We've had three enquiries this year from labs that test ship and vehicle equipment, and they all want the same thing: a six-axis motion platform that carries a 2,000 kg load and shakes it the way a deck or a truck bed would. I want to build it to order, about ten a year, each for a single customer. It stands in a test hall on a plain concrete floor. Riggers have to work under the middle of the parked deck to connect hoses, so keep 2.6 m clear there, out to 1.5 m from the centre. The load's mounting face mustn't be above 3.7 m when parked, and the whole thing has to fit 7.2 × 6.2 m of floor. Loads bolt down with pairs of M16 at 200 mm centres, and their centre of mass is up to 0.4 m above the deck.

From mid-height it must do ±320 mm surge and sway, also both together, ±180 mm heave, ±18° roll and pitch and ±20° yaw, with 30°/s of yaw and accelerations up to 2.5 m/s². Count on two million full cycles. If the power goes, the load stays where it is. Supply is three-phase 380 V with 45 kW of installed drive power, wired to IEC 60204-1. I'd like the machine at 3,200 kg without its cabinet.

We're a machining and welding shop. Our lathe takes about a metre between centres, and all welding is by hand. Build cost should stay under €120,000 without the cabinet, so no tooling that ten machines a year can't pay for.

# The design

**What the motion asks of six legs**

Six legs of variable length, each pivoted at both ends, set all six freedoms of the deck. The clear room underneath fixes their scale. I put the lower joints 3,000 mm out, in pairs 520 mm apart, and the upper joints 1,725 mm out, in pairs 310 mm apart and turned by 60°. In plan each leg spans 2,313 mm and its axis never comes nearer the centre than 1,725 mm, so the riggers' space stays open.

A parked leg of 3,300 mm rises √(3,300² − 2,313²) = 2,354 mm. The joints are 340 mm up, so the upper ones are at 2,694 mm. Mid-height is 700 mm higher, at a stroke of 531 mm. From there:

- 20° of yaw uses strokes of 214 to 920 mm
- 18° of roll uses 122 to 969 mm
- 18° of pitch uses 170 to 950 mm
- surge and sway together use 286 to 811 mm

A stroke of 1,100 mm covers these and leaves 60 mm at each end as a slow zone behind a limit switch.

**Three floor plates instead of a base frame**

A triangular frame through the lower joints needs three sides of 5.2 m. In 140 × 80 × 6 tube that is about 300 kg, and riggers would have to step over it to get in. The concrete is to do this work. Each pair of legs gets its own plate, 660 × 1,250 × 20 mm, held by eight M20 anchors. Parked, with both legs at peak thrust, the side pull is about 41 kN, or 5.2 kN an anchor; when the legs pull, 48 kN of uplift comes on top, and about 58 kN at full height. Whether a hall's slab holds that, with the side pull acting 340 mm up, has to be worked out from its strength and thickness before release. The price is a careful survey at installation.

**Thrust, screw and motor**

Load, deck, upper joints and rods come to about 3,550 kg. Parked, each leg bears 3,550 × 9.81 / (6 × sin 45.5°) = 8.1 kN, plus a share of the cylinders' weight. I estimate 15 kN at rest in the worst permitted pose and 24 kN when accelerating; both are to be tested.

A 50 × 16 mm ball screw at 90% efficiency gives 353 N for each N·m. A 7.5 kW servo motor with 48 N·m rated and 96 N·m peak therefore gives 17 and 34 kN. Six make exactly 45 kW. At 20° of yaw, 30°/s moves a leg at 608 mm/s; the screw gives 693 mm/s at 2,600 rpm.

The motor could fold back beside the barrel on a belt. That shortens the leg, but headroom already demands more than 3 m of it, so the motor sits in line in a 585 mm cradle and drives through a jaw coupling. One bore in the motor plate centres both the motor and the bearing housing. The motor draws back and lifts out without disturbing the cylinder.

The brake in the motor holds 120 N·m, which is 120 × 2π / 0.016 = 47 kN. The worst mixture of strokes after a control fault, with the end buffers crushed, is estimated at 34 kN.

**The long screw and the rod around it**

Parked, 1,455 mm of screw stands out beyond the nut. With a free end it would whirl near 1,000 rpm, far below top speed. A ball bearing in an acetal ring, sliding inside the rod, supports the tip and raises this about fourfold.

The rod is C45 tube, 100 × 80 mm. Taking the whole 4,400 mm leg as rod section, it buckles at about 310 kN. At 1,680 mm it is too long to thread on our lathe. Piston and rod plug therefore sit on pilots, bear on the ground ends, and are held by four 12 mm cross dowels each. Their M6 pulling threads reach the shear plane and leave 85 mm² each, so at 34 kN they see 34,000 / (4 × 85) = 100 MPa.

**A barrel that also stops rotation**

A steel tube would need keyways more than 1.5 m long. An aluminium extrusion, 150 mm square with a 120 mm bore, brings slider grooves and switch slots with it. Its section is about 9,400 mm², so a barrel weighs 54 kg against 156 kg in steel, which saves some 610 kg a machine. Sixty barrels a year are about 3.2 t of profile; a quote must show whether that pays for a die.

Two acetal sliders take the screw's torque. At 48 N·m each flank carries 380 N, or 0.35 MPa.

Polyurethane buffers stand 15 mm beyond both ends of the stroke and are sized to stop a coasting leg in a further 40 mm.

**Twelve joints from one set of bearings**

A universal cross puts two pins into one small block. I use a swivel post with one pin through its head. The post turns in taper roller bearings 30216 and 30212, back to back; the pin runs in two needle bearings. All twelve joints share these bearings, which serves the cost aim.

The upper post is the harder case. If 34 kN acts fully crosswise, 224 mm from the large bearing's middle, the moment is 7.6 kN·m there and still 6.6 kN·m at the 70 mm neck just behind it. That neck sees about 195 MPa before its shoulder's notch is counted. Whether tempered 42CrMo4 bears this for two million cycles isn't shown: the shoulder needs a radius and a fatigue sum. The fifth passive freedom each leg needs is a pair of 7308 bearings between rod and fork.

**The deck**

A cast or machined deck is out at ten a year. This one is welded from sawn S355 sections: three long and three short spokes, six braces and a ring of channels set back to back. Each corner plate is faced after welding and bolts to a corner block with eight M20 screws and two dowels. The long spokes have 6 mm walls and the short ones 4 mm, because the long ones stand over the corners and pass most load. Twelve pads take the M16 pairs.

**How the pieces are made**

- Pedestals and upper swivel cases: sand-cast ductile iron, sixty of each a year, with ground seats
- Posts, forks and plugs: turned and milled 42CrMo4
- Pins: hardened 100Cr6, ground because the needles run on them
- Cradles and corner blocks: cut plate, hand-welded, with the working faces machined afterwards so weld distortion is cut away
- Housings and heads: machined 6061

Motors, screws, bearings, seals, couplings, buffers and switches are bought.

**Cables and earthing**

Power, brake, encoder and switch cables are clamped to each cradle and hang to the floor in slack loops. From there they run round outside the riggers' 1.5 m circle to the base connectors. Laid straight, leg 2's would pass 0.35 m from the centre; the way round takes about 0.7 m more cable. The opening between legs 2 and 3 has no cable on its floor, so it needs no ramp. It is to be marked there as the only way in; the model lacks that marking. The deck's earth lead hangs down to about 1.7 m when parked, so it goes up leg 5, away from that opening. Brake and encoder plugs have different pin counts, so 24 V cannot reach the encoder. The switch leads run in the barrel's slots to a small board in the bearing housing. For IEC 60204-1, 10 mm² leads bridge the bearings, from floor plate to cradle and from one cradle to the deck.

**Assembly and service**

Floor plates are surveyed, anchored and grouted, then the pedestals go on. Legs are built on the bench, craned in and pinned. Corner blocks are pinned to their legs while propped, and the deck is lowered and bolted to each block in turn. Grease points are reached from outside; the parked nut's is behind a plug.

**Check against the brief**

- Payload 2,000 kg, centred up to 0.4 m above the deck: thrust covers the estimated loads, at rest 15 kN against 17 rated even at 0.5 m; to be tested.
- Travel: met, with strokes of 122 to 969 mm out of 1,100.
- Yaw speed: met, 608 mm/s needed at 20° and 693 available.
- Acceleration 2.5 m/s²: to be tested; about 24 kN against 34 peak. The motors' heating over a cycle is still to be calculated.
- Clear height: met, 2,919 mm under the lowest deck member against 2,600.
- Mounting face: met, 3,294 mm against 3,700.
- Floor space: met without the cabinet, 6,393 × 5,536 mm parked, about 5.8 m deep with the deck at full sway. The cabinet's place within 7.2 × 6.2 m has yet to be drawn.
- M16 pairs at 200 mm: met, one on each of twelve pads.
- Holding without power: met by calculation for a load at rest, 47 kN against 34; stopping from full speed is to be tested. While a motor is out: missed, as the screw lock is still to be designed.
- 380 V and 45 kW: met, 6 × 7.5 kW.
- IEC 60204-1: bonding is laid out; to be tested.
- Two million cycles: to be tested. The long spoke's corner over its post is the deck's weak spot, estimated at 2.5 million. That is only about 8% in stress, so it needs a thicker wall or a gusset. Full roll turns a screw some 212 million times in all; the lives of ball screws and 7308 bearings must be calculated for that.
- Mass 3,200 kg: missed. Floor stations 644, deck and blocks 979 and six legs of 341 kg make about 3,670 kg. A question to you, to be answered before release: can the machine be 470 kg heavier, or should I rework legs and floor stations for weight, with new strength sums and probably a higher cost?
- Build cost: not costed; to be priced against €120,000 before release.

One trade-off and one hazard remain, and the hazard holds up release. Some mixtures of strokes come near a singular pose, so the controller keeps the longest and shortest legs within 950 mm of each other. The brake leaves with the motor, so the leg must be parked on its buffer or the deck propped first. Nothing enforces that, so holding the load while a motor is out is missed. Each bearing housing needs a lock for its screw, good for the brake's 120 N·m, that has to be shut before the motor can come out. How it grips the screw beside the coupling, and how it blocks the motor until it is shut, has still to be worked out. The model has none of the open changes yet: its legs and floor stations are not lightened, its long spokes not strengthened, its post shoulders have no radius, and its bearing housings have no screw lock.

design.py (build123d, millimetres) builds the pieces and their assembly, and ends with product, the parts list, where each made piece names the folder of its shop programs. Its other words: bodies: what moves as one, the first standing still; joins: how the copies of a body hold; joints: a tree, each at 0 in the pose drawn; loops: pins that close a linkage; couples: gears, screws, belts and cables; cables: drawn only; order: each copy with the way it comes from, and how far; show: about six seconds of the product at work; stands: false if it is held, hung or bolted down; mounted: what a wall, door or bench holds; carries: the load of its use; yearly: how many are made in a year; spec: the ratings, loads, sizes and flows of such a product; drives: what moves each axis; tools: tool points with their payload; tolerances: datums, sizes and fits that matter, by piece. Part 1 of 4:

FILE: design.py
"""Tall floor-anchored six-axis Stewart motion platform, 2,000 kg class."""

import math

from build123d import *


# ---------------------------------------------------------------- layout
STATIONS = (-30, 90, 210)  # bearings of the three floor plates
CORNERS = (-90, 30, 150)  # bearings of the three corner blocks
FOOT_R, FOOT_HALF, FOOT_Z = 3000, 260, 340  # lower joint centres: out, to each side, up
TOP_R, TOP_HALF = 1725, 155  # upper joint centres
TOP_TILT = 30  # the upper swivels rise outward by this angle
LEG_L = 3300  # parked, from joint centre to joint centre
STROKE = (0, 1100)  # from the parked length
STROKE_SPREAD = 950
END_ZONE = 60  # a limit switch trips this far before each end of the stroke; from there on a leg only creeps
RESERVE, CRUSH = 15, 40  # beyond the stroke up to each buffer, and what it gives to a leg that coasts in at top speed
EDGE = 1  # chamfer on turned edges

PITCH = {3: 0.5, 4: 0.7, 5: 0.8, 6: 1, 8: 1.25, 10: 1.5, 12: 1.75, 16: 2, 20: 2.5}  # metric coarse
CORE = {3: 2.5, 4: 3.3, 5: 4.2, 6: 5, 8: 6.8, 10: 8.5, 12: 10.2, 16: 14, 20: 17.5}  # tap drills
CLEAR = {3: 3.4, 4: 4.5, 6: 6.6, 8: 9, 10: 11, 12: 13.5, 16: 17.5, 20: 22}  # clearance holes
CAP_HEAD = {4: (7, 3), 6: (10, 5), 8: (13, 6), 10: (16, 8), 12: (18, 10), 16: (24, 14), 20: (30, 17)}  # ISO 4762: head, key
NIPPLE_D, NIPPLE_PITCH, NIPPLE_TAP = 10, 1, 9  # DIN 71412 A, M10 x 1
JOURNAL_PRESS = 0.02  # m5 under the inner rings of the bearings that carry load
SEAT_PRESS = 0.03  # N7 round taper cups and needle cups
LIGHT_PRESS = 0.01  # k5 at the screw's tip, K7 round the clamped thrust bearings
SPIGOT_PLAY = 0.2  # of a spigot in a milled register
DOWEL_PLAY, DOWEL_SLOT = 0.1, 2  # a pair of dowels is pressed into one half; the other has a slip hole and a slot, so much wider and longer


def circle(diameter, count, start=0):
    """Evenly spaced places on a bolt circle."""
    turns = [math.radians(start + 360 * k / count) for k in range(count)]
    return [(diameter / 2 * math.cos(a), diameter / 2 * math.sin(a)) for a in turns]


def grid(xs, ys):
    return [(x, y) for x in xs for y in ys]


def both(*values):
    """Each value to both sides of the middle."""
    return sorted({way * v for v in values for way in (1, -1)})


# ---------------------------------------------------------------- floor station
FLOOR_W, FLOOR_L, FLOOR_T = 660, 1250, 20
FLOOR_ROW, FLOOR_END, FLOOR_STEP = 275, 560, 140  # the row of anchor holes round the edge
FLOOR_HOLES = grid(both(FLOOR_ROW), both(*range(0, FLOOR_END + 1, FLOOR_STEP))) + grid(both(0, FLOOR_STEP), both(FLOOR_END))
GROUT_HOLES = grid(both(200), both(0, 175, 350)) + grid(both(80), both(460))
ANCHORS = [*grid([-FLOOR_ROW], both(FLOOR_STEP, 3 * FLOOR_STEP)), *grid([FLOOR_STEP], both(FLOOR_END)), *grid([FLOOR_ROW], both(3 * FLOOR_STEP))]
ANCHOR_L = 60  # M20 studs go 170 further, bonded into the concrete; only what stands above the floor is drawn
PILOT_D, PILOT_H, PILOT_PLAY = 150, 8, 0.5  # the pedestal's spigot in the plate
PEDESTAL_D, PEDESTAL_H, PEDESTAL_FLANGE_D, PEDESTAL_FLANGE_T = 224, 195, 292, 22
PEDESTAL_BOLTS = circle(262, 12, 15)  # M16
PEDESTAL_NIPPLE_Z, SPOT_D, SPOT_DEEP = 110, 16, 1  # grease port on a spot face

# ---------------------------------------------------------------- swivels: one bearing set for all twelve
BIG_TAPER = dict(bore=80, od=140, t=28.25, b=26, c=22, roller=14.1, angle=16, lean=14.2)  # ISO 355, 30216
SMALL_TAPER = dict(bore=60, od=110, t=23.75, b=22, c=19, roller=11.9, angle=15.1, lean=13.2)  # ISO 355, 30212
BIG_SEAT, SMALL_SEAT = 48, 138  # the housing's two shoulders, from its mouth
STEM_D, SEAL_W, SEAL_SUNK = 110, 12, 2  # DIN 3760, 110 x 140 x 12
SEAL_LEAD_IN = (3, 8)  # depth and length of the cone that opens the lip, DIN 3760: 20 degrees, from 104 across
POST_END = 180  # from the housing's mouth
SWIVEL_NUT = (60, 80, 13)  # slotted nut with a friction ring, M60 x 2
CAP_W = 12
FOOT_MOUTH = FOOT_Z - FLOOR_T - PEDESTAL_H  # from the pin to the housing's mouth
TOP_MOUTH = 190
FOOT_POST_D = 130
FOOT_WIDE, TOP_WIDE = 100, 80  # over the flats of the posts' heads
FOOT_FLAT, TOP_FLAT = 80, 100  # the flats run this far down the stem

# ---------------------------------------------------------------- pins
NEEDLE_BEARING_BORE, NEEDLE_BEARING_OD, NEEDLE_BEARING_L = 40, 47, 20  # ISO 3245, HK4020
NEEDLE_BEARING_NEEDLE, NEEDLE_BEARING_N, NEEDLE_BEARING_WALL = 2.5, 41, 1.0
NEEDLE_SEAT, NEEDLE_SUNK = NEEDLE_BEARING_OD - SEAT_PRESS, 4
PIN_D, PIN_PLAY = NEEDLE_BEARING_BORE, 0.02
WASHER_D, WASHER_BORE, WASHER_T, WASHER_SEAT, WASHER_PLAY = 66, 42, 5, 66.1, 0.25
EAR_ROOM = 2  # from a post's flat to the ear
WASHER_SUNK = WASHER_T - EAR_ROOM + WASHER_PLAY
EAR_PLATE, EAR_STOCK, FORK_EAR_T = 35, 2, 28  # the tail ears are faced on both sides after welding
EAR_T = EAR_PLATE - 2 * EAR_STOCK
EAR_STEP = 45  # the faces end this far past the pin
EAR_LEAD_IN, FORK_LEAD_IN = 5, 1.5  # chamfers that lead the post between the ears
FOOT_OVER, TOP_OVER = FOOT_WIDE + 2 * (EAR_ROOM + EAR_T), TOP_WIDE + 2 * (EAR_ROOM + FORK_EAR_T)  # over both ears
PIN_HEAD_D, PIN_HEAD_T = 72, 8
PIN_SCREWS, PIN_TAP = circle(56, 4, 45), 15  # M6
PIN_GREASE_AT, PIN_GREASE_D = 64, 5  # cross hole between the two bearings

# ---------------------------------------------------------------- cylinder; "at" is measured along the leg from the lower pin
CRADLE_W = 250
TAIL_AT, TAIL_T = 95, 25
EAR_R, EAR_FOOT = 60, 110
SIDE_T = 20
MOTOR_AT, MOTOR_PLATE_T = 652, 28
SIDE_L = MOTOR_AT - TAIL_AT - TAIL_T
SIDE_Y = (CRADLE_W - SIDE_T) / 2
CRADLE_SCREWS, CRADLE_TAP = both(0, 90), 20  # M10 into the end of each side
DOWEL_X, DOWEL_D, DOWEL_L, DOWEL_DEEP = 45, 8, 24, 15
RATING_PLATE_AT, RATING_PLATE_W, RATING_PLATE_T = 218, 56, 1  # on the outer side of the first leg
CLAMP_AT, CLAMP_SPAN = 290, 96  # cable clamp on the inner side
CLAMP_WAYS = {"switch": (35, 7), "power": (14, 16), "brake": (-9, 8), "encoder": (-28, 8)}  # place and diameter of each cable
MOTOR_W, MOTOR_BODY_L, MOTOR_L = 180, 400, 440  # 180 frame; with its hub it draws back inside the cradle and lifts out
MOTOR_PILOT_D, MOTOR_BOLTS = 114.3, circle(200, 4, 45)  # 180 frame: pilot and four M12 on 200
REGISTER_PLAY, REGISTER_BAND = 0.04, 0.04  # the motor plate's bore centres motor and bearing housing within the 0.11 that the coupling bears
MOTOR_FLANGE_T, SHAFT_D, SHAFT_L = 20, 35, 65
BOX_W, BOX_TOP, BOX_FRONT, BOX_L = 140, 190, -230, 170  # terminal box, from the motor's flange
SOCKET_X, SOCKET_Y, SOCKET_L = 150, 32, 20
POWER_PLUG, SIGNAL_PLUG = (40, 1.5, 90), (23, 1, 62)  # M40 and M23 servo plugs: thread, pitch and length
ENCODER_SOCKET_Z, ENCODER_COVER_D = -421, 130
KEY_W, KEY_H, KEY_L, KEY_DEEP = 10, 8, 28, 5  # DIN 6885 A
HUB_D, HUB_L, JAW_GAP = 65, 35, 20  # jaw coupling, size 28
HUB_SLIT, HUB_SCREW_Y, HUB_SCREW_SEAT, HUB_SCREW_WAY = 2, 25, 10, 14  # an M8 draws each slit hub shut
COUPLING_AT = MOTOR_AT + SHAFT_L
MOTOR_HUB_AT, SCREW_HUB_AT = COUPLING_AT - HUB_L / 2, COUPLING_AT + JAW_GAP + HUB_L / 2
HOUSING_AT, HOUSING_W, HOUSING_CUT = MOTOR_AT + MOTOR_PLATE_T, 190, 3
BARREL_AT, BARREL_L, BARREL_W, BARREL_CUT = 830, 2110, 150, 25
HOUSING_L = BARREL_AT - HOUSING_AT
BARREL_LEAD_IN = 2  # chamfer of the bore, for the guide bands
BARREL_BORE, SPIGOT_D = 120, 119.8
GROOVE_W, GROOVE_R, AIR_R = 20.3, 67, 65  # two slider grooves and an air groove
GROOVE_STRAY = 0.05  # each flank of a slider groove, to either side, as ordered
SLOTS, SLOT_W, SLOT_DEEP, SLOT_MOUTH, SLOT_LIP = both(0, 22), 6.5, 7, 5.3, 1.5  # T-slots for the switches, in the top face
HEAD_SLOT_W = 8  # the slots run on through the head, so that a switch slides out
TIE_BOLTS, BARREL_TAP = circle(151, 4, 45), 32  # M12 into the barrel's corners
COUNTERBORE_D, COUNTERBORE_DEEP = 20, 13  # for M12
BREATHER_AT, PORT_D, PORT_PITCH = 890, 16, 1.5  # ports of the breather and the access plug
TIES_AT = (940, 1950, 2880)
THRUST_BORE, THRUST_OD, THRUST_W = 40, 90, 23  # ISO 15, 7308, paired back to back
THRUST_AT = 800
SHOULDER_AT = THRUST_AT + 2 * THRUST_W
THRUST_NUT = (40, 58, 11)  # slotted nut with a friction ring, M40 x 1.5
RING_D, RING_PITCH, RING_L, RING_BORE, RING_SLOT = 95, 2, 28, 72, (10, 5)  # clamp ring
THRUST_DRAW, THRUST_RELIEF = 2, (37.6, 4)  # each journal ends inside its bearings, at a relief, so that the nut clamps the rings
SCREW_D, SCREW_LEAD, SCREW_END_AT, SCREW_SEAL_W = 50, 16, 2650, 8
SEAL_LAND, TRACK_RUN_OUT = 54, (43, 12)  # plain ground land for the seal, and the groove in which the ball track ends
NUT_AT, NUT_D, NUT_L, NUT_FLANGE_D, NUT_FLANGE_T = 1065, 75, 130, 110, 20  # DIN 69051
NUT_NIPPLE_D, NUT_NIPPLE_TAP = 8, 7  # DIN 3405 D, M8 x 1, in the rim of the nut's flange and over the sliders
ACCESS_AT = NUT_AT + NUT_FLANGE_T / 2  # the grease gun reaches the parked nut here
NUT_BOLTS, NUT_TAP = [p for a in (15, 45, 135, 165) for p in circle(93, 2, a)], 23  # M10
REAR_BUFFER = (56, 100, 4 * CRUSH)  # bore, outside and length; 1.5 kJ and 83 kN at its crush, when it fills 77% of its room
FRONT_BUFFER = (100.2, 115, 8 * CRUSH)  # thinner, so longer and harder; 1.1 kJ and 58 kN at its crush, when it fills 83% of its room
STRIKER_D, STRIKER_T, STRIKER_HOLE_D, STRIKER_SUNK = 117, 20, 18, 10.6  # it meets the rear buffer, and sinks the heads of the nut's screws
STRIKER_AT = NUT_AT - STRIKER_T
REAR_BUFFER_AT = STRIKER_AT + STROKE[0] - RESERVE - REAR_BUFFER[2]
PISTON_AT, PISTON_D, PISTON_L, PISTON_BORE = NUT_AT + NUT_FLANGE_T, 119, 300, 56
BANDS_AT, BAND_W, BAND_ROOT = (30, 260), 25, 116.8  # guide bands, from the piston's back
MAGNET_AT, MAGNET_L, MAGNET_W, MAGNET_T = 90, 130, 52, 4  # longer than end zone, reserve and crush, so that a limit stays tripped
MAGNET_FLAT, MAGNET_PLAY = 49, 1  # it lies on a flat of the piston, under the switches' slots
SLIDER_AT, SLIDER_L, SLIDER_W, SLIDER_R, SLIDER_H = 152, 180, 20, 52, 14.5  # greased acetal; 0.35 MPa on each flank at the rated torque
SLIDER_PLAY, SLIDER_END_PLAY, SLIDER_SUNK, SLIDER_TAP = 0.1, 1.1, 6.5, 14  # one M6 in the middle of each, so that it may grow with heat
SLIDER_WAYS, SLIDER_WAY_W, SLIDER_WAY_DEEP = both(25), 8, 5  # cross channels bring the grease to both flanks
SLIDER_NIPPLE_AT = PISTON_AT + SLIDER_AT + SLIDER_WAYS[1]  # in each side of the barrel, over a channel of the parked slider
VENT_AT, VENT_D = 251, 8
ROD_D, ROD_BORE, ROD_PLAY = 100, 80, 0.1  # ground from 101 tube to the wiper's own size, so the play is in the bush
ROD_AT, ROD_L = PISTON_AT + PISTON_L, 1680
# Piston and plug bear on the rod's ground ends, and four cross dowels in each take the pull: the rod is too long to thread on the lathe
ROD_PILOT, ROD_PILOT_L, ROD_PILOT_PLAY = 81, 50, 0.04  # pilots centre piston and plug in the rod
ROD_MOUTH, ROD_RELIEF = ROD_PILOT_L + 4, (79.5, 4)  # depth of the pilots' bores; a relief at each pilot's root lets the rod's end bear
ROD_DOWEL_D, ROD_DOWEL_L, ROD_DOWEL_EDGE, ROD_DOWEL_TURNS = 12, 20, 1.2, (0, 90, 180, 270)  # m6, with a thread to pull them by
ROD_DOWEL_AT, ROD_DOWEL_DEEP, ROD_DOWEL_DRILL = 22, 20, 11.8  # from the rod's end, and from its outside; each stands on the drill's cone
ROD_DOWEL_SEAT = ROD_DOWEL_D - 0.03  # reamed to P7, so that every dowel is tight
ROD_DOWEL_VENT = 8  # a smaller hole goes on into the middle, so that no air is trapped
DRILL_SLOPE = math.tan(math.radians(31))  # of a 118 degree point
ROD_DOWEL_SUNK = ROD_DOWEL_DEEP + (ROD_DOWEL_EDGE - (ROD_DOWEL_D - ROD_DOWEL_DRILL) / 2) * DRILL_SLOPE
TIP_BORE, TIP_OD, TIP_W, TIP_GROOVE = 25, 52, 15, 23.9  # ISO 15, 6205, with a DIN 471 circlip
TIP_SHOULDER_D, TIP_SHOULDER_L = 32, 8  # it touches the inner ring only
TIP_RING_D, TIP_RING_L, TIP_RING_PRESS, TIP_RING_SEAT = 79.5, 25, 0.06, 5
BORE_CLIP_D, BORE_CLIP_T, BORE_CLIP_GROOVE = 55, 2, 2.15  # DIN 472, 52 x 2
TIP_VENTS, TIP_VENT_D = circle(67, 6), 5  # the air in the rod passes the ring
HEAD_AT, HEAD_L = BARREL_AT + BARREL_L, 55
HEAD_SPIGOT_L = HEAD_AT - (ROD_AT + STROKE[1] + RESERVE + FRONT_BUFFER[2])
BUSH_D, BUSH_L, WIPER_D, WIPER_W = 108, 150, 114, 8
BUSH_PRESS, BUSH_CLOSES = 0.08, 0.06  # its bore is turned larger by what the press closes
BUSH_GREASE_AT, BUSH_GREASE_W, BUSH_GREASE_ROOT = 123, 6, 103  # grease hole and groove, from its back
BUSH_AT = HEAD_L - WIPER_W - BUSH_L  # in the head
SWITCH_L, SWITCH_H = 32, 5
MAGNET_BACK, MAGNET_FRONT = PISTON_AT + MAGNET_AT, PISTON_AT + MAGNET_AT + MAGNET_L
SWITCHES = list(zip(SLOTS, (MAGNET_BACK + STROKE[0] + END_ZONE, MAGNET_FRONT + STROKE[1] - END_ZONE, MAGNET_FRONT)))  # low limit, high limit, home
PLUG_AT, PLUG_COLLAR, PLUG_FLATS, FLATS_AT = ROD_AT + ROD_L, 15, 90, 4
PLUG_HOLLOW_D, PLUG_HOLLOW_L = 36, 40  # in its pilot
FORK_AT, FORK_D, FORK_R, FORK_BASE, FORK_DEEP, FORK_ROOT = 3092, 160, 55, 60, 110, 12
SWIVEL_AT = FORK_AT + 20  # bearings of the rod swivel

# the switch board's pocket in the top of the bearing housing
POCKET_AT, POCKET_L, POCKET_W, POCKET_DEEP, POCKET_R = 75, 104, 64, 22, 8
RELIEF_L, RELIEF_DEEP = 76, 4
BOARD_L, BOARD_W, BOARD_T, BOARD_R = 98, 56, 1.6, 6
BOARD_SCREWS, BOARD_TAP = grid(both(44), both(22)), 6  # M3
SWITCH_HEADERS, TRUNK_HEADER, HEADER_H = grid([30], both(0, 16)), (0, -18), 8  # JST PH, on the board
LID_L, LID_W, LID_T, LID_R = 124, 98, 4, 8
LID_SCREWS, LID_TAP = grid(both(40), both(42)), 10  # M4
CORD_D, CORD_OUT, CORD_W, CORD_DEEP = 2, 3.5, 2.7, 1.5  # the lid's O-ring and its groove round the pocket: squeezed 25%, filled 78%
LEAD_X, LEAD_THREAD, LEAD_TAP, LEAD_WAY_L = 85, (10, 0.75), 10, 31  # M8 sockets, IEC 61076-2-104, for the switches' leads
LEAD_PLUG, LEAD_SOCKET_H, SOCKET_TAIL = (8, 1, 26), 3, 8  # thread, pitch and length
TRUNK_X, TRUNK_THREAD, TRUNK_TAP, TRUNK_WAY_L = 81, (16, 1.5), 11, 67  # M12 socket, IEC 61076-2-101, for the cable to the cabinet
TRUNK_PLUG, TRUNK_SOCKET_H = (12, 1, 36), 15

# ---------------------------------------------------------------- corner block, from the upper joint centres
PLATE_U, PLATE_T, PLATE_LOW, PLATE_HIGH = 290, 40, -125, 140  # bearing plate, along and across the swivel axes
BLOCK_W, RIB_T, BLOCK_UNDER, BLOCK_T, BLOCK_IN, BLOCK_OUT = 620, 20, 328, 20, 75, 395
CASE_D, CASE_NOSE_D, CASE_FLANGE_D, CASE_FLANGE_T, CASE_OUT = 165, 175, 230, 25, 85
CASE_IN = PLATE_U - TOP_MOUTH
CASE_BOLTS = circle(204, 8, 22.5)  # M12
COVER_D, COVER_T, COVER_SPIGOT, COVER_SCREWS = CASE_D - 2, 10, 3, circle(138, 6)  # M6; it passes through the case's seat
BLOCK_MID = (BLOCK_IN + BLOCK_OUT) / 2
BLOCK_BOLTS = grid(both(70), both(90, 250))  # M20
BLOCK_DOWELS, BLOCK_DOWEL_D, BLOCK_DOWEL_L, DOWEL_LEAD_IN = grid([0], both(170)), 20, 35, 2  # ISO 2338
BLOCK_DOWEL_DEEP, BLOCK_DOWEL_DRILL, DRIFT_D = 14, 19.7, 12  # each stands on the drill's cone, over a hole for a drift
BLOCK_DOWEL_SUNK = BLOCK_DOWEL_DEEP + (DOWEL_LEAD_IN - (BLOCK_DOWEL_D - BLOCK_DOWEL_DRILL) / 2) * DRILL_SLOPE
SEAT_STOCK, SEAT_ROOM = 2, 6  # block and deck are faced so deep after welding, the deck so much wider to each side
TIE_W, TIE_WALL, TIE_OFF, TIE_GAP, TIE_MITRE = 50, 4, 1265, 12, 60  # underframe tubes; their distance from the middle and from the blocks

# ---------------------------------------------------------------- deck
CORNER_PLATE_T, CORNER_INSET = 18, 15  # its edge lies so far inside the ring's
POST_L, POST_W, POST_H, POST_WALL = 80, 50, 101, 5
POST_INSET, POST_HALF, RING_POST_HALF = 48, 175, 1480  # from the ring's edge, and from the middle of its short and long sides
RING_POST_L, RING_POST_WALL = 150, 8  # under the long sides, which take the corner's tilting moment
SPOKE_POST_L, SPOKE_POST_R = 160, 1890
TIE_POST_H = 215  # from each short spoke down past the middle of its tie tube
DECK_R, DECK_HALF = 2135, 330  # the ring's outer corners
CHANNEL_H, CHANNEL_W, CHANNEL_WALL, RING_MITRE = 125, 40, 5, 30  # the ring's I-beam is two channels, back to back
SPOKE_H, SPOKE_W, SPOKE_WALL, SPOKE_DROP = 140, 80, 4, 25  # the spokes hang so far under the ring
LONG_SPOKE_WALL = 6  # and that of the posts under them
COPE_L, COPE_H = CHANNEL_W - CHANNEL_WALL + 1, SPOKE_DROP + CHANNEL_WALL  # and are notched over its lower flange
SPOKE_CAP_T, SPOKE_CAP_LAND = 6, 5  # a cap closes each short spoke under that flange, and passes the tie post's side force into it
SPOKE_CAP_L, SPOKE_CAP_H = SPOKE_W + 2 * SPOKE_CAP_LAND, SPOKE_DROP + SPOKE_CAP_LAND
BRACE_H, BRACE_W, BRACE_WALL, BRACE_SUNK = 60, 40, 3, 10  # diagonals between the spokes, just under their tops
BRACE_R, BRACE_MITRES = 1850, (52, 8)  # they leave the long spokes over the posts; their cuts there and at the short ones
DECK_HUB_W, DECK_HUB_BORE = 150, 132
PAD_L, PAD_W, PAD_T, PAD_HOLES = 260, 45, 20, 200  # payload pads, two M16 at 200
PADS_ON_LONG, PADS_ON_SHORT = (700, 1500), (500, 1100)

# ---------------------------------------------------------------- protective bonding, IEC 60204-1: one lead of 10 mm2 on each M6, on a face masked from paint
EARTH_D, EARTH_LEAD_D = 6, 6
STRAP_EARTHS, FEED_EARTHS = grid([60], both(60)), grid([-240], both(70))  # on the floor plate: each leg's strap, and its lead from the cabinet
CRADLE_EARTHS = ((90, 170), (-90, 590))  # on the cradle's side, across and along the leg: the strap, and the lead to the deck
RIB_EARTH = (335, 230)  # on the side ribs; the free ones are for the payload. Block and deck are bolted together on bare faces
TIE_EYE, TIE_EYE_D = (-BARREL_W / 2 - 5, 30), 7  # the cable ties' second loop carries the deck's lead

COS30, TAN30 = math.cos(math.radians(30)), math.tan(math.radians(30))
SIDE_OFF = DECK_R / 2 + DECK_HALF * COS30  # the long sides' distance from the middle
SHORT_CHANNEL_L = 2 * (DECK_HALF - CHANNEL_W * TAN30)
LONG_CHANNEL_L = 2 * (DECK_R * COS30 - DECK_HALF / 2 - CHANNEL_W * TAN30)
LONG_SPOKE_L = DECK_R - CHANNEL_W - CHANNEL_WALL - DECK_HUB_W / 2
SHORT_SPOKE_L = SIDE_OFF - CHANNEL_W - CHANNEL_WALL - DECK_HUB_W / 2
BRACE_L = (BRACE_R * COS30 - 3 * SPOKE_W / 4) / math.cos(math.radians(BRACE_MITRES[1]))
TIE_L = 4 * (TIE_OFF * COS30 - BLOCK_W / 2 - TIE_GAP)  # between the side ribs, on the tube's axis

LOW, HIGH = (Align.CENTER, Align.CENTER, Align.MIN), (Align.CENTER, Align.CENTER, Align.MAX)


# ---------------------------------------------------------------- turned contours: a start, then (diameter, where it ends) for each step
def swivel_bore(mouth, floor):
    """Seats of the two taper roller bearings, back to back."""
    return (floor, (SMALL_TAPER["od"] - SEAT_PRESS, mouth - SMALL_SEAT), (98, mouth - SMALL_SEAT + 13), (124, mouth - BIG_SEAT), (BIG_TAPER["od"] - SEAT_PRESS, mouth))


def post_stem(mouth):
    """Nut thread, relief, both journals and the shoulder."""
    small_back = -mouth - SMALL_SEAT - SMALL_TAPER["t"]
    return (-mouth - POST_END, (SWIVEL_NUT[0], small_back - 2.25), (57, small_back + 1.75), (SMALL_TAPER["bore"] + JOURNAL_PRESS, -mouth - SMALL_SEAT + 6),
            (70, -mouth - BIG_SEAT - 2), (BIG_TAPER["bore"] + JOURNAL_PRESS, -mouth - BIG_SEAT + BIG_TAPER["t"]))


PEDESTAL_OUTSIDE = (-PILOT_H, (PILOT_D, 0), (PEDESTAL_FLANGE_D, PEDESTAL_FLANGE_T), (PEDESTAL_D, PEDESTAL_H))
PEDESTAL_INSIDE = swivel_bore(PEDESTAL_H, -PILOT_H)
CASE_OUTSIDE = (-CASE_OUT, (CASE_D - SPIGOT_PLAY, 0), (CASE_FLANGE_D, CASE_FLANGE_T), (CASE_NOSE_D, CASE_IN))
CASE_INSIDE = swivel_bore(CASE_IN, -CASE_OUT)
COVER_OUTSIDE = (-COVER_SPIGOT, (SMALL_TAPER["od"] - SPIGOT_PLAY, 0), (COVER_D, COVER_T))
FOOT_POST_OUTSIDE = (*post_stem(FOOT_MOUTH), (STEM_D, 3 - FOOT_MOUTH), (FOOT_POST_D, 0))
TOP_POST_OUTSIDE = (*post_stem(TOP_MOUTH), (STEM_D, 0))
FOOT_PIN_OUTSIDE, TOP_PIN_OUTSIDE = [(1 - over, (PIN_D - PIN_PLAY, -3), (PIN_D - 1, 0), (PIN_HEAD_D, PIN_HEAD_T)) for over in (FOOT_OVER, TOP_OVER)]
HOUSING_SEAT = THRUST_AT - HOUSING_AT
HOUSING_NOSE = REAR_BUFFER_AT - HOUSING_AT + 4
HOUSING_INSIDE = (-8, (97, HOUSING_SEAT - 25), (RING_D, HOUSING_SEAT - 3), (RING_D + 1, HOUSING_SEAT + 2), (THRUST_OD - LIGHT_PRESS, HOUSING_SEAT + 2 * THRUST_W),
                  (RING_BORE, HOUSING_NOSE - 14), (REAR_BUFFER[0], HOUSING_NOSE - 4), (REAR_BUFFER[1] + SPIGOT_PLAY, HOUSING_NOSE))
HOUSING_BACK_SPIGOT = (-8, (MOTOR_PILOT_D - REGISTER_PLAY, 0))
HOUSING_FRONT_SPIGOT = (HOUSING_L, (SPIGOT_D, HOUSING_NOSE))
RING_OUTSIDE = (0, (RING_D, RING_L - 3), (THRUST_OD - 2, RING_L))
RING_INSIDE = (0, (RING_BORE, RING_L))
PISTON_OUTSIDE = (0, (PISTON_D, BANDS_AT[0]), (BAND_ROOT, BANDS_AT[0] + BAND_W), (PISTON_D, BANDS_AT[1]), (BAND_ROOT, BANDS_AT[1] + BAND_W), (PISTON_D, PISTON_L),
                  (ROD_RELIEF[0], PISTON_L + ROD_RELIEF[1]), (ROD_PILOT - ROD_PILOT_PLAY, PISTON_L + ROD_PILOT_L))
PISTON_INSIDE = (0, (NUT_D, NUT_L - NUT_FLANGE_T + 4), (PISTON_BORE, PISTON_L + ROD_PILOT_L))
STRIKER_OUTSIDE, STRIKER_INSIDE = (0, (STRIKER_D, STRIKER_T)), (0, (REAR_BUFFER[0], STRIKER_T))
ROD_INSIDE = (0, (ROD_PILOT, ROD_MOUTH), (ROD_BORE, ROD_L - ROD_MOUTH), (ROD_PILOT, ROD_L))
TIP_RING_OUTSIDE = (0, (TIP_RING_D, TIP_RING_L))
TIP_RING_INSIDE = (0, (TIP_OD - TIP_RING_PRESS, TIP_RING_SEAT - BORE_CLIP_GROOVE), (BORE_CLIP_D, TIP_RING_SEAT), (TIP_OD - TIP_RING_PRESS, TIP_RING_SEAT + TIP_W),
                   (TIP_OD - 6, TIP_RING_L))
WASHER_OUTSIDE, WASHER_INSIDE = (0, (WASHER_D, WASHER_T)), (0, (WASHER_BORE, WASHER_T))
HEAD_SPIGOT = (-HEAD_SPIGOT_L, (SPIGOT_D, 0))
HEAD_INSIDE = (-HEAD_SPIGOT_L, (ROD_D + 2, BUSH_AT), (BUSH_D, HEAD_L - WIPER_W), (WIPER_D, HEAD_L))
BUSH_OUTSIDE = (0, (BUSH_D + BUSH_PRESS, BUSH_L))
BUSH_BORE = ROD_D + ROD_PLAY + BUSH_CLOSES
BUSH_INSIDE = (0, (BUSH_BORE, BUSH_GREASE_AT - BUSH_GREASE_W / 2), (BUSH_GREASE_ROOT, BUSH_GREASE_AT + BUSH_GREASE_W / 2), (BUSH_BORE, BUSH_L))
PLUG_SEAT = SWIVEL_AT - PLUG_AT
PLUG_JOURNAL = PLUG_SEAT + 2 * THRUST_W
PLUG_THREAD_AT = PLUG_JOURNAL - THRUST_DRAW + THRUST_RELIEF[1]
PLUG_OUTSIDE = (-ROD_PILOT_L, (ROD_PILOT - ROD_PILOT_PLAY, -ROD_RELIEF[1]), (ROD_RELIEF[0], 0), (ROD_D - 1, PLUG_COLLAR),
                (SCREW_D, PLUG_SEAT), (THRUST_BORE + JOURNAL_PRESS, PLUG_JOURNAL - THRUST_DRAW), (THRUST_RELIEF[0], PLUG_THREAD_AT), (THRUST_NUT[0], PLUG_JOURNAL + 15))
FORK_FOOT, FORK_SEAT = FORK_AT - LEG_L, SWIVEL_AT - LEG_L
FORK_OUTSIDE = (FORK_FOOT, (FORK_D, FORK_R))
FORK_INSIDE = (FORK_FOOT, (RING_D, FORK_SEAT - 3), (RING_D + 1, FORK_SEAT + 2), (THRUST_OD - LIGHT_PRESS, FORK_SEAT + 2 * THRUST_W),
               (RING_BORE, FORK_SEAT + 2 * THRUST_W + 20))
DECK_HUB_INSIDE = (0, (DECK_HUB_BORE, SPOKE_H))


def contour(steps, inside=False, ends=(True, True)):
    """The corners (radius, z) of a turned outside or bore; each edge that stands out is chamfered."""
    start, *steps = steps
    way, corners = 1 if inside else -1, []
    for k, (diameter, end) in enumerate(steps):
        cuts = []
        for other, free in ((k - 1, ends[0]), (k + 1, ends[1])):
            drop = way * (steps[other][0] - diameter) / 2 if 0 <= other < len(steps) else 4 * EDGE * free
            cuts.append(EDGE if drop >= 4 else EDGE / 2 if drop >= 2 else 0)
        r = diameter / 2
        corners += [(r + way * cuts[0], start), (r, start + cuts[0])] if cuts[0] else [(r, start)]
        corners += [(r, end - cuts[1]), (r + way * cuts[1], end)] if cuts[1] else [(r, end)]
        start = end
    return corners


def post_contour(steps):
    """A post's corners, with the cone that leads its stem into the seal."""
    corners = contour(steps, ends=(True, False))
    k = [r for r, _ in corners].index(STEM_D / 2)
    shoulder = corners[k - 1][1]
    return [*corners[:k - 1], (STEM_D / 2 - SEAL_LEAD_IN[0], shoulder), (STEM_D / 2, shoulder + SEAL_LEAD_IN[1]), *corners[k + 1:]]


def to_axis(corners):
    """The sketch between a contour and the axis, to be revolved about z."""
    return Face(Wire.make_polygon([(r, 0, z) for r, z in [(0, corners[0][1]), *corners, (0, corners[-1][1])]]))


def half_section(steps, inside=False, ends=(True, True)):
    return to_axis(contour(steps, inside, ends))


def cut_square(width, cut):
    """The corners of a square whose corners are cut off."""
    a, b = width / 2, width / 2 - cut
    return [(a, -b), (a, b), (b, a), (-b, a), (-a, b), (-a, -b), (-b, -a), (b, -a)]


def drilled(face, places, diameter, depth):
    """Holes that go down from a face."""
    with Locations(face), Locations(*places):
        Cylinder(diameter / 2, depth, align=HIGH, mode=Mode.SUBTRACT)


def tapped(face, places, size, depth):
    """Blind tapped holes: the drill goes three pitches further."""
    drilled(face, places, size, depth)
    drilled(face, places, CORE[size], depth + 3 * PITCH[size])


def level(z, way=1):
    """The face at height z that looks up or down."""
    return Plane((0, 0, z), x_dir=(1, 0, 0), z_dir=(0, 0, way))


def flank(y, way):
    """The face at y that looks along y, or against it; its x is the piece's."""
    return Plane((0, y, 0), x_dir=(1, 0, 0), z_dir=(0, way, 0))


def front(x, z, way=1):
    """The face at x that looks along x, or against it; its x is the piece's z, from z."""
    return Plane((x, 0, z), x_dir=(0, 0, 1), z_dir=(way, 0, 0))


MIDDLE = [(0, 0)]


# ---------------------------------------------------------------- pieces of the floor station
FLOOR_PILOTS = grid([0], both(FOOT_HALF))
FLOOR_TAPS = [(x, y + side) for side in both(FOOT_HALF) for x, y in PEDESTAL_BOLTS]


def make_floor_plate():
    with BuildPart() as plate:
        Box(FLOOR_W, FLOOR_L, FLOOR_T, align=LOW)
        drilled(level(FLOOR_T), FLOOR_HOLES + GROUT_HOLES, CLEAR[20], FLOOR_T)
        drilled(level(FLOOR_T), FLOOR_PILOTS, PILOT_D + PILOT_PLAY, FLOOR_T)
        drilled(level(FLOOR_T), FLOOR_TAPS, 16, FLOOR_T)
        drilled(level(FLOOR_T), STRAP_EARTHS + FEED_EARTHS, EARTH_D, FLOOR_T)
    return plate.part


def make_pedestal():
    with BuildPart() as pedestal:
        revolve(half_section(PEDESTAL_OUTSIDE), Axis.Z)
        revolve(half_section(PEDESTAL_INSIDE, inside=True), Axis.Z, mode=Mode.SUBTRACT)
        drilled(level(PEDESTAL_FLANGE_T), PEDESTAL_BOLTS, CLEAR[16], PEDESTAL_FLANGE_T)
        port = front(-PEDESTAL_D / 2, PEDESTAL_NIPPLE_Z, -1)
        drilled(port, MIDDLE, SPOT_D, SPOT_DEEP)
        drilled(port, MIDDLE, NIPPLE_D, SPOT_DEEP + NIPPLE_TAP)
        drilled(port, MIDDLE, NIPPLE_D - NIPPLE_PITCH, PEDESTAL_D / 2)
    return pedestal.part


def post(outside, wide, flat):
    """A swivel post: a stem for two taper roller bearings, and a ball head with two flats and the pin's bore."""
    radius = outside[-1][0] / 2
    with BuildPart() as body:
        revolve(to_axis(post_contour(outside)), Axis.Z)
        Sphere(radius)
        for way in (1, -1):
            with Locations((0, way * (wide / 2 + radius / 2), -flat)):
                Box(2 * radius, radius, flat + radius, align=LOW, mode=Mode.SUBTRACT)
            drilled(flank(way * wide / 2, way), MIDDLE, WASHER_SEAT, WASHER_SUNK)
            with Locations(flank(way * (wide / 2 - WASHER_SUNK), way)):
                Cone(NEEDLE_SEAT / 2, NEEDLE_SEAT / 2 + EDGE / 2, EDGE / 2, align=HIGH, mode=Mode.SUBTRACT)
        drilled(flank(wide / 2, 1), MIDDLE, NEEDLE_SEAT, wide)
    return body.part


def make_foot_post():
    return post(FOOT_POST_OUTSIDE, FOOT_WIDE, FOOT_FLAT)


def make_top_post():
    return post(TOP_POST_OUTSIDE, TOP_WIDE, TOP_FLAT)


def pin(outside):
    """A hardened pin with a screwed head, greased through its middle."""
    with BuildPart() as body:
        revolve(half_section(outside), Axis.Z)
        drilled(level(PIN_HEAD_T), PIN_SCREWS, CLEAR[6], PIN_HEAD_T)
        drilled(level(PIN_HEAD_T), MIDDLE, NIPPLE_D, NIPPLE_TAP)
        drilled(level(PIN_HEAD_T), MIDDLE, NIPPLE_D - NIPPLE_PITCH, PIN_HEAD_T + PIN_GREASE_AT + PIN_GREASE_D)
        drilled(front(PIN_D / 2, -PIN_GREASE_AT), MIDDLE, PIN_GREASE_D, PIN_D / 2)
    return body.part


def make_foot_pin():
    return pin(FOOT_PIN_OUTSIDE)


def make_top_pin():
    return pin(TOP_PIN_OUTSIDE)


def make_pin_cover():
    with BuildPart() as cover:
        Cylinder(PIN_HEAD_D / 2, PIN_HEAD_T, align=LOW)
        drilled(level(PIN_HEAD_T), PIN_SCREWS, CLEAR[6], PIN_HEAD_T)
    return cover.part


# ---------------------------------------------------------------- pieces of the motor cradle
EAR_TOUCH = math.atan2(TAIL_AT, EAR_FOOT) - math.acos(EAR_R / math.hypot(EAR_FOOT, TAIL_AT))  # where the flank meets the nose
EAR_NOSE = (EAR_R * math.cos(EAR_TOUCH), EAR_R * math.sin(EAR_TOUCH))


def make_tail_ear():
    """The face under the pin's head lies on z = 0."""
    with BuildPart() as ear:
        with BuildSketch(level(EAR_STOCK)):
            with BuildLine():
                Polyline(EAR_NOSE, (EAR_FOOT, TAIL_AT), (-EAR_FOOT, TAIL_AT), (-EAR_NOSE[0], EAR_NOSE[1]))
                ThreePointArc((-EAR_NOSE[0], EAR_NOSE[1]), (0, -EAR_R), EAR_NOSE)
            make_face()
        extrude(amount=-EAR_PLATE, dir=(0, 0, 1))
        with BuildSketch(Plane.YZ):  # the thrust face with its lead-in, and the outer face
            Polygon((-EAR_R - EDGE, -EAR_PLATE), (EAR_STEP, -EAR_PLATE), (EAR_STEP, -EAR_T), (EAR_LEAD_IN - EAR_R, -EAR_T), (-EAR_R - EDGE, EAR_LEAD_IN + EDGE - EAR_T), align=None)
            with Locations((EAR_STEP, 0)):
                Rectangle(2 * EAR_R, EAR_STOCK, align=(Align.MAX, Align.MIN))
        extrude(amount=EAR_FOOT, both=True, mode=Mode.SUBTRACT)
        drilled(level(0), MIDDLE, PIN_D, EAR_T)
        Cone(PIN_D / 2, PIN_D / 2 + EDGE / 2, EDGE / 2, align=HIGH, mode=Mode.SUBTRACT)
        tapped(level(0), PIN_SCREWS, 6, PIN_TAP)
    return ear.part


def make_tail_plate():
    with BuildPart() as plate:
        Box(CRADLE_W, CRADLE_W, TAIL_T, align=LOW)
    return plate.part


CLAMP_SCREWS = [(0, CLAMP_AT - TAIL_AT - TAIL_T + y) for y in both(CLAMP_SPAN / 2)]
SIDE_EARTHS = [(x, at - TAIL_AT - TAIL_T) for x, at in CRADLE_EARTHS]


def make_cradle_side():
    with BuildPart() as side:
        Box(CRADLE_W, SIDE_L, SIDE_T, align=(Align.CENTER, Align.MIN, Align.CENTER))
        tapped(flank(SIDE_L, 1), grid(CRADLE_SCREWS, [0]), 10, CRADLE_TAP)
        drilled(flank(SIDE_L, 1), [(DOWEL_X, 0)], DOWEL_D, DOWEL_DEEP)
        drilled(level(SIDE_T / 2), CLAMP_SCREWS, 6, SIDE_T)
        drilled(level(SIDE_T / 2), SIDE_EARTHS, EARTH_D, SIDE_T)
    return side.part


def make_motor_plate():
    with BuildPart() as plate:
        Box(CRADLE_W, CRADLE_W, MOTOR_PLATE_T, align=LOW)
        revolve(half_section((0, (MOTOR_PILOT_D, MOTOR_PLATE_T)), inside=True), Axis.Z, mode=Mode.SUBTRACT)
        back = level(0, -1)
        drilled(back, MOTOR_BOLTS, 12, MOTOR_PLATE_T)
        drilled(back, TIE_BOLTS, CLEAR[12], MOTOR_PLATE_T)
        drilled(back, TIE_BOLTS, COUNTERBORE_D, COUNTERBORE_DEEP)
        drilled(back, grid(CRADLE_SCREWS, both(SIDE_Y)), CLEAR[10], MOTOR_PLATE_T)
        drilled(back, [(DOWEL_X, -SIDE_Y)], DOWEL_D + DOWEL_PLAY, MOTOR_PLATE_T)
        with BuildSketch(back), Locations((DOWEL_X, SIDE_Y)):
            SlotOverall(DOWEL_D + DOWEL_SLOT, DOWEL_D + DOWEL_PLAY, rotation=90)
        extrude(amount=-DOWEL_DEEP, mode=Mode.SUBTRACT)
    return plate.part


# ---------------------------------------------------------------- pieces of the cylinder
def round_pocket(out):
    """Length, width and corner radius of an outline that lies so far outside the board's pocket."""
    return POCKET_L + 2 * out, POCKET_W + 2 * out, POCKET_R + out


def make_bearing_housing():
    with BuildPart() as housing:
        with BuildSketch():
            Polygon(*cut_square(HOUSING_W, HOUSING_CUT), align=None)
        extrude(amount=HOUSING_L)
        revolve(half_section(HOUSING_BACK_SPIGOT, ends=(True, False)), Axis.Z)
        revolve(half_section(HOUSING_FRONT_SPIGOT, ends=(False, True)), Axis.Z)
        revolve(half_section(HOUSING_INSIDE, inside=True), Axis.Z, mode=Mode.SUBTRACT)
        drilled(level(HOUSING_L), TIE_BOLTS, CLEAR[12], HOUSING_L)
        top = front(HOUSING_W / 2, POCKET_AT)
        with BuildSketch(top):
            RectangleRounded(POCKET_L, POCKET_W, POCKET_R)
        extrude(amount=-POCKET_DEEP, mode=Mode.SUBTRACT)
        with BuildSketch(top):
            RectangleRounded(RELIEF_L, POCKET_W, POCKET_R)
        extrude(amount=-POCKET_DEEP - RELIEF_DEEP, mode=Mode.SUBTRACT)
        with BuildSketch(top):
            RectangleRounded(*round_pocket(CORD_OUT + CORD_W / 2))
            RectangleRounded(*round_pocket(CORD_OUT - CORD_W / 2), mode=Mode.SUBTRACT)
        extrude(amount=-CORD_DEEP, mode=Mode.SUBTRACT)
        tapped(top, LID_SCREWS, 4, LID_TAP)
        tapped(top.offset(-POCKET_DEEP), BOARD_SCREWS, 3, BOARD_TAP)
        ways = grid([LEAD_X], SLOTS)  # the three switches plug in over the barrel
        drilled(level(HOUSING_L), ways, LEAD_THREAD[0], LEAD_TAP)
        drilled(level(HOUSING_L), ways, LEAD_THREAD[0] - LEAD_THREAD[1], LEAD_WAY_L)
        side = flank(HOUSING_W / 2, 1)  # and one cable at the side
        drilled(side, [(TRUNK_X, -POCKET_AT)], TRUNK_THREAD[0], TRUNK_TAP)
        drilled(side, [(TRUNK_X, -POCKET_AT)], TRUNK_THREAD[0] - TRUNK_THREAD[1], TRUNK_WAY_L)
        drilled(front(-HOUSING_W / 2, SCREW_HUB_AT - HOUSING_AT, -1), [(0, HUB_SCREW_Y)], HUB_SCREW_WAY, HOUSING_W / 2)  # drain, and the way to the hub's screw
    return housing.part


def make_clamp_ring():
    with BuildPart() as ring:
        revolve(half_section(RING_OUTSIDE), Axis.Z)
        revolve(half_section(RING_INSIDE, inside=True), Axis.Z, mode=Mode.SUBTRACT)
        with Locations(Rot(0, 0, 0), Rot(0, 0, 90)):  # spanner slots
            Box(RING_D + 2, *RING_SLOT, align=LOW, mode=Mode.SUBTRACT)
    return ring.part


def barrel_section():
    """The extrusion: switch slots on top, slider grooves at both sides, an air groove below."""
    with BuildSketch() as section:
        Polygon(*cut_square(BARREL_W, BARREL_CUT), align=None)
        Circle(BARREL_BORE / 2, mode=Mode.SUBTRACT)
        Rectangle(GROOVE_W, 2 * GROOVE_R, mode=Mode.SUBTRACT)
        Rectangle(AIR_R, GROOVE_W, align=(Align.MAX, Align.CENTER), mode=Mode.SUBTRACT)
        with Locations(*grid([BARREL_W / 2], SLOTS)):
            Rectangle(2 * SLOT_DEEP, SLOT_MOUTH, mode=Mode.SUBTRACT)
        with Locations(*grid([BARREL_W / 2 - SLOT_LIP], SLOTS)):
            Rectangle(SLOT_DEEP - SLOT_LIP, SLOT_W, align=(Align.MAX, Align.CENTER), mode=Mode.SUBTRACT)
    return section.sketch


def make_barrel():
    section = barrel_section()
    with BuildPart() as barrel:
        extrude(section, amount=BARREL_L)
        for end in (level(0, -1), level(BARREL_L)):
            with Locations(end):
                Cone(BARREL_BORE / 2 - EDGE, BARREL_BORE / 2 + BARREL_LEAD_IN, BARREL_LEAD_IN + EDGE, align=HIGH, mode=Mode.SUBTRACT)
            tapped(end, TIE_BOLTS, 12, BARREL_TAP)
        drilled(front(-BARREL_W / 2, -BARREL_AT, -1), grid((BREATHER_AT, ACCESS_AT), [0]), PORT_D, 12)
        for way in (1, -1):
            drilled(flank(way * BARREL_W / 2, way), [(0, way * (BARREL_AT - SLIDER_NIPPLE_AT))], NUT_NIPPLE_D, BARREL_W / 2 - GROOVE_R)
    return barrel.part


def rod_dowel_faces(z):
    """Where the cross dowels at this height enter the rod's outside."""
    return [Rot(0, 0, a) * front(ROD_D / 2, z).location for a in ROD_DOWEL_TURNS]


def rod_dowel_seats(z):
    """The cross dowels' holes in a pilot."""
    for face in rod_dowel_faces(z):
        drilled(face, MIDDLE, ROD_DOWEL_SEAT, ROD_DOWEL_DEEP)
        with Locations(face * Pos(0, 0, -ROD_DOWEL_DEEP)):
            Cone(0, ROD_DOWEL_DRILL / 2, ROD_DOWEL_DRILL / 2 * DRILL_SLOPE, align=HIGH, mode=Mode.SUBTRACT)
        drilled(face, MIDDLE, ROD_DOWEL_VENT, ROD_D / 2)

def make_piston():
    with BuildPart() as piston:
        revolve(half_section(PISTON_OUTSIDE), Axis.Z)
        revolve(half_section(PISTON_INSIDE, inside=True), Axis.Z, mode=Mode.SUBTRACT)
        tapped(level(0, -1), NUT_BOLTS, 10, NUT_TAP)
        for way in (1, -1):
            floor = flank(way * SLIDER_R, way)
            with BuildSketch(floor), Locations((0, -way * SLIDER_AT)):
                SlotOverall(SLIDER_L + SLIDER_END_PLAY, SLIDER_W + SLIDER_PLAY, rotation=90)
            extrude(amount=PISTON_D / 2 - SLIDER_R, mode=Mode.SUBTRACT)
            tapped(floor, [(0, -way * SLIDER_AT)], 6, SLIDER_TAP)
        drilled(flank(PISTON_D / 2, 1), [(0, -VENT_AT)], VENT_D, PISTON_D)  # the rod breathes through the slider grooves
        with Locations(front(MAGNET_FLAT, MAGNET_AT + MAGNET_L / 2)):
            Box(MAGNET_L + MAGNET_PLAY, PISTON_D, PISTON_D / 2, align=LOW, mode=Mode.SUBTRACT)
        rod_dowel_seats(PISTON_L + ROD_DOWEL_AT)
    return piston.part


def make_striker_ring():
    with BuildPart() as ring:
        revolve(half_section(STRIKER_OUTSIDE), Axis.Z)
        revolve(half_section(STRIKER_INSIDE, inside=True), Axis.Z, mode=Mode.SUBTRACT)
        drilled(level(0, -1), NUT_BOLTS, CLEAR[10], STRIKER_T)
        drilled(level(0, -1), NUT_BOLTS, STRIKER_HOLE_D, STRIKER_SUNK)
    return ring.part


def make_slider():
    with BuildPart() as slider:
        with BuildSketch():
            SlotOverall(SLIDER_L, SLIDER_W)
        extrude(amount=SLIDER_H)
        drilled(level(SLIDER_H), MIDDLE, CLEAR[6], SLIDER_H)
        drilled(level(SLIDER_H), MIDDLE, 11, SLIDER_SUNK)
        with Locations(level(SLIDER_H)), Locations(*grid(SLIDER_WAYS, [0])):
            Box(SLIDER_WAY_W, SLIDER_W, SLIDER_WAY_DEEP, align=HIGH, mode=Mode.SUBTRACT)
    return slider.part


def make_rod():
    with BuildPart() as rod:
        Cylinder(ROD_D / 2, ROD_L, align=LOW)
        revolve(half_section(ROD_INSIDE, inside=True, ends=(False, False)), Axis.Z, mode=Mode.SUBTRACT)
        for face in rod_dowel_faces(ROD_DOWEL_AT) + rod_dowel_faces(ROD_L - ROD_DOWEL_AT):
            drilled(face, MIDDLE, ROD_DOWEL_SEAT, ROD_DOWEL_DEEP)
    return rod.part


def sleeve(outside, inside):
    with BuildPart() as body:
        revolve(half_section(outside), Axis.Z)
        revolve(half_section(inside, inside=True), Axis.Z, mode=Mode.SUBTRACT)
    return body.part


def make_thrust_washer():
    return sleeve(WASHER_OUTSIDE, WASHER_INSIDE)


def make_tip_ring():
    with BuildPart() as ring:
        revolve(half_section(TIP_RING_OUTSIDE), Axis.Z)
        revolve(half_section(TIP_RING_INSIDE, inside=True), Axis.Z, mode=Mode.SUBTRACT)
        drilled(level(TIP_RING_L), TIP_VENTS, TIP_VENT_D, TIP_RING_L)
    return ring.part


def make_rod_bush():
    with BuildPart() as bush:
        revolve(half_section(BUSH_OUTSIDE), Axis.Z)
        revolve(half_section(BUSH_INSIDE, inside=True), Axis.Z, mode=Mode.SUBTRACT)
        drilled(front(-BUSH_D, BUSH_GREASE_AT, -1), MIDDLE, BUSH_GREASE_W - 1, BUSH_D)
    return bush.part


def make_cylinder_head():
    with BuildPart() as head:
        with BuildSketch():
            Polygon(*cut_square(BARREL_W, BARREL_CUT), align=None)
        extrude(amount=HEAD_L)
        revolve(half_section(HEAD_SPIGOT, ends=(True, False)), Axis.Z)
        revolve(half_section(HEAD_INSIDE, inside=True), Axis.Z, mode=Mode.SUBTRACT)
        drilled(level(HEAD_L), TIE_BOLTS, CLEAR[12], HEAD_L)
        drilled(level(HEAD_L), TIE_BOLTS, COUNTERBORE_D, COUNTERBORE_DEEP)
        with Locations(*grid([BARREL_W / 2], SLOTS)):
            Box(2 * SLOT_DEEP, HEAD_SLOT_W, HEAD_L, align=LOW, mode=Mode.SUBTRACT)
        port = front(-BARREL_W / 2, BUSH_AT + BUSH_GREASE_AT, -1)
        drilled(port, MIDDLE, NIPPLE_D, NIPPLE_TAP)
        drilled(port, MIDDLE, NIPPLE_D - NIPPLE_PITCH, BARREL_W / 2)
    return head.part


def make_rod_plug():
    with BuildPart() as plug:
        revolve(half_section(PLUG_OUTSIDE), Axis.Z)
        with Locations(*[(x, 0, FLATS_AT) for x in both(PLUG_FLATS / 2 + 10)]):  # spanner flats
            Box(20, ROD_D, PLUG_COLLAR, align=LOW, mode=Mode.SUBTRACT)
        drilled(level(-ROD_PILOT_L, -1), MIDDLE, PLUG_HOLLOW_D, PLUG_HOLLOW_L)
        rod_dowel_seats(-ROD_DOWEL_AT)
    return plug.part


FORK_GAP = TOP_WIDE + 2 * EAR_ROOM
FORK_RUN_OUT = 8  # radius with which the lead-in runs out


def make_rod_fork():
    with BuildPart() as fork:
        revolve(half_section(FORK_OUTSIDE, ends=(True, False)), Axis.Z)
        revolve(half_section(FORK_INSIDE, inside=True, ends=(True, False)), Axis.Z, mode=Mode.SUBTRACT)
        with BuildSketch(Plane.XZ):  # the ears' outline
            with Locations((0, FORK_FOOT + FORK_BASE)):
                Rectangle(2 * FORK_D, 2 * FORK_D, align=(Align.CENTER, Align.MIN))
            Rectangle(2 * FORK_R, 2 * FORK_D, align=(Align.CENTER, Align.MAX), mode=Mode.SUBTRACT)
            Circle(FORK_R, mode=Mode.SUBTRACT)
        extrude(amount=FORK_D, both=True, mode=Mode.SUBTRACT)
        with BuildSketch(Plane.YZ):  # the gap between the ears
            RectangleRounded(FORK_GAP, 2 * FORK_DEEP, FORK_ROOT)
        extrude(amount=FORK_D, both=True, mode=Mode.SUBTRACT)
        for way in (1, -1):
            face = flank(way * TOP_OVER / 2, way)
            with Locations(face):
                Box(FORK_D, 4 * FORK_D, FORK_D, align=LOW, mode=Mode.SUBTRACT)
                Cone(PIN_D / 2, PIN_D / 2 + EDGE / 2, EDGE / 2, align=HIGH, mode=Mode.SUBTRACT)
            tapped(face, PIN_SCREWS, 6, PIN_TAP)
            with BuildSketch(Plane.XY):  # lead-in round the nose
                Polygon((FORK_R - FORK_LEAD_IN - EDGE, way * (FORK_GAP / 2 - EDGE)), (FORK_R + EDGE, way * (FORK_GAP / 2 - EDGE)),
                        (FORK_R + EDGE, way * (FORK_GAP / 2 + FORK_LEAD_IN + EDGE)), align=None)
            revolve(axis=Axis((0, 0, 0), (0, -1, 0)), revolution_arc=180, mode=Mode.SUBTRACT)
            with Locations(flank(way * FORK_GAP / 2, way)), Locations(*grid(both(FORK_R + FORK_RUN_OUT), [0])):
                Cone(FORK_RUN_OUT + FORK_LEAD_IN, FORK_RUN_OUT - EDGE, FORK_LEAD_IN + EDGE, align=LOW, mode=Mode.SUBTRACT)
        drilled(flank(TOP_OVER / 2, 1), MIDDLE, PIN_D, TOP_OVER)
    return fork.part


def make_switch_board():
    with BuildPart() as board:
        with BuildSketch():
            RectangleRounded(BOARD_L, BOARD_W, BOARD_R)
        extrude(amount=BOARD_T)
        drilled(level(BOARD_T), BOARD_SCREWS, 3.2, BOARD_T)
    return board.part


def make_board_lid():
    with BuildPart() as lid:
        with BuildSketch():
            RectangleRounded(LID_L, LID_W, LID_R)
        extrude(amount=LID_T)
        drilled(level(LID_T), LID_SCREWS, CLEAR[4], LID_T)
    return lid.part


# ---------------------------------------------------------------- pieces of the corner block and underframe
def tilted(u, v):
    """Out and up from the upper joint centres, for a place u along the swivel axes and v across them."""
    c, s = math.cos(math.radians(TOP_TILT)), math.sin(math.radians(TOP_TILT))
    return (u * c - v * s, u * s + v * c)


PLATE_W = BLOCK_W - 2 * RIB_T
PLATE_BORES = grid([0], both(TOP_HALF))
PLATE_TAPS = [(x, y + side) for side in both(TOP_HALF) for x, y in CASE_BOLTS]
RIB_HEEL = tilted(PLATE_U, PLATE_LOW)
SIDE_RIB = [(BLOCK_IN, BLOCK_UNDER), (RIB_HEEL[0] - 85, RIB_HEEL[1]), RIB_HEEL, tilted(PLATE_U + PLATE_T, PLATE_LOW), (BLOCK_OUT, BLOCK_UNDER)]
MIDDLE_RIB = [(tilted(PLATE_U + PLATE_T, PLATE_HIGH)[0], BLOCK_UNDER), tilted(PLATE_U + PLATE_T, PLATE_HIGH), tilted(PLATE_U + PLATE_T, PLATE_LOW + 15), (BLOCK_OUT - 8, BLOCK_UNDER)]


def make_swivel_case():
    with BuildPart() as case:
        revolve(half_section(CASE_OUTSIDE), Axis.Z)
        revolve(half_section(CASE_INSIDE, inside=True), Axis.Z, mode=Mode.SUBTRACT)
        drilled(level(CASE_FLANGE_T), CASE_BOLTS, CLEAR[12], CASE_FLANGE_T)
        tapped(level(-CASE_OUT, -1), COVER_SCREWS, 6, PIN_TAP)
    return case.part


def make_swivel_cover():
    with BuildPart() as cover:
        revolve(half_section(COVER_OUTSIDE), Axis.Z)
        drilled(level(COVER_T), COVER_SCREWS, CLEAR[6], COVER_T)
        drilled(level(COVER_T), MIDDLE, NIPPLE_D, COVER_T + COVER_SPIGOT)
    return cover.part


def make_bearing_plate():
    with BuildPart() as plate:
        with Locations(((PLATE_LOW + PLATE_HIGH) / 2, 0)):
            Box(PLATE_HIGH - PLATE_LOW, PLATE_W, PLATE_T, align=HIGH)
        drilled(level(0), PLATE_BORES, CASE_D, PLATE_T)
        with Locations(*PLATE_BORES):
            Cone(CASE_D / 2, CASE_D / 2 + EDGE, EDGE, align=HIGH, mode=Mode.SUBTRACT)
        drilled(level(0), PLATE_TAPS, 12, PLATE_T)
    return plate.part


def rib(outline):
    with BuildPart() as body:
        with BuildSketch():
            Polygon(*outline, align=None)
        extrude(amount=RIB_T / 2, both=True)
    return body.part


def make_side_rib():
    plate = rib(SIDE_RIB)
    with BuildPart() as body:
        add(plate)
        drilled(level(RIB_T / 2), [RIB_EARTH], EARTH_D, RIB_T)
    return body.part


def make_middle_rib():
    return rib(MIDDLE_RIB)


def make_block_top():
    with BuildPart() as plate:
        Box(BLOCK_OUT - BLOCK_IN, BLOCK_W, BLOCK_T, align=LOW)
        drilled(level(BLOCK_T), BLOCK_BOLTS, 20, BLOCK_T)
        drilled(level(BLOCK_T), BLOCK_DOWELS, BLOCK_DOWEL_D, BLOCK_DOWEL_DEEP)
        with Locations(level(BLOCK_T - BLOCK_DOWEL_DEEP)), Locations(*BLOCK_DOWELS):
            Cone(0, BLOCK_DOWEL_DRILL / 2, BLOCK_DOWEL_DRILL / 2 * DRILL_SLOPE, align=HIGH, mode=Mode.SUBTRACT)
        drilled(level(BLOCK_T), BLOCK_DOWELS, DRIFT_D, BLOCK_T)
    return plate.part
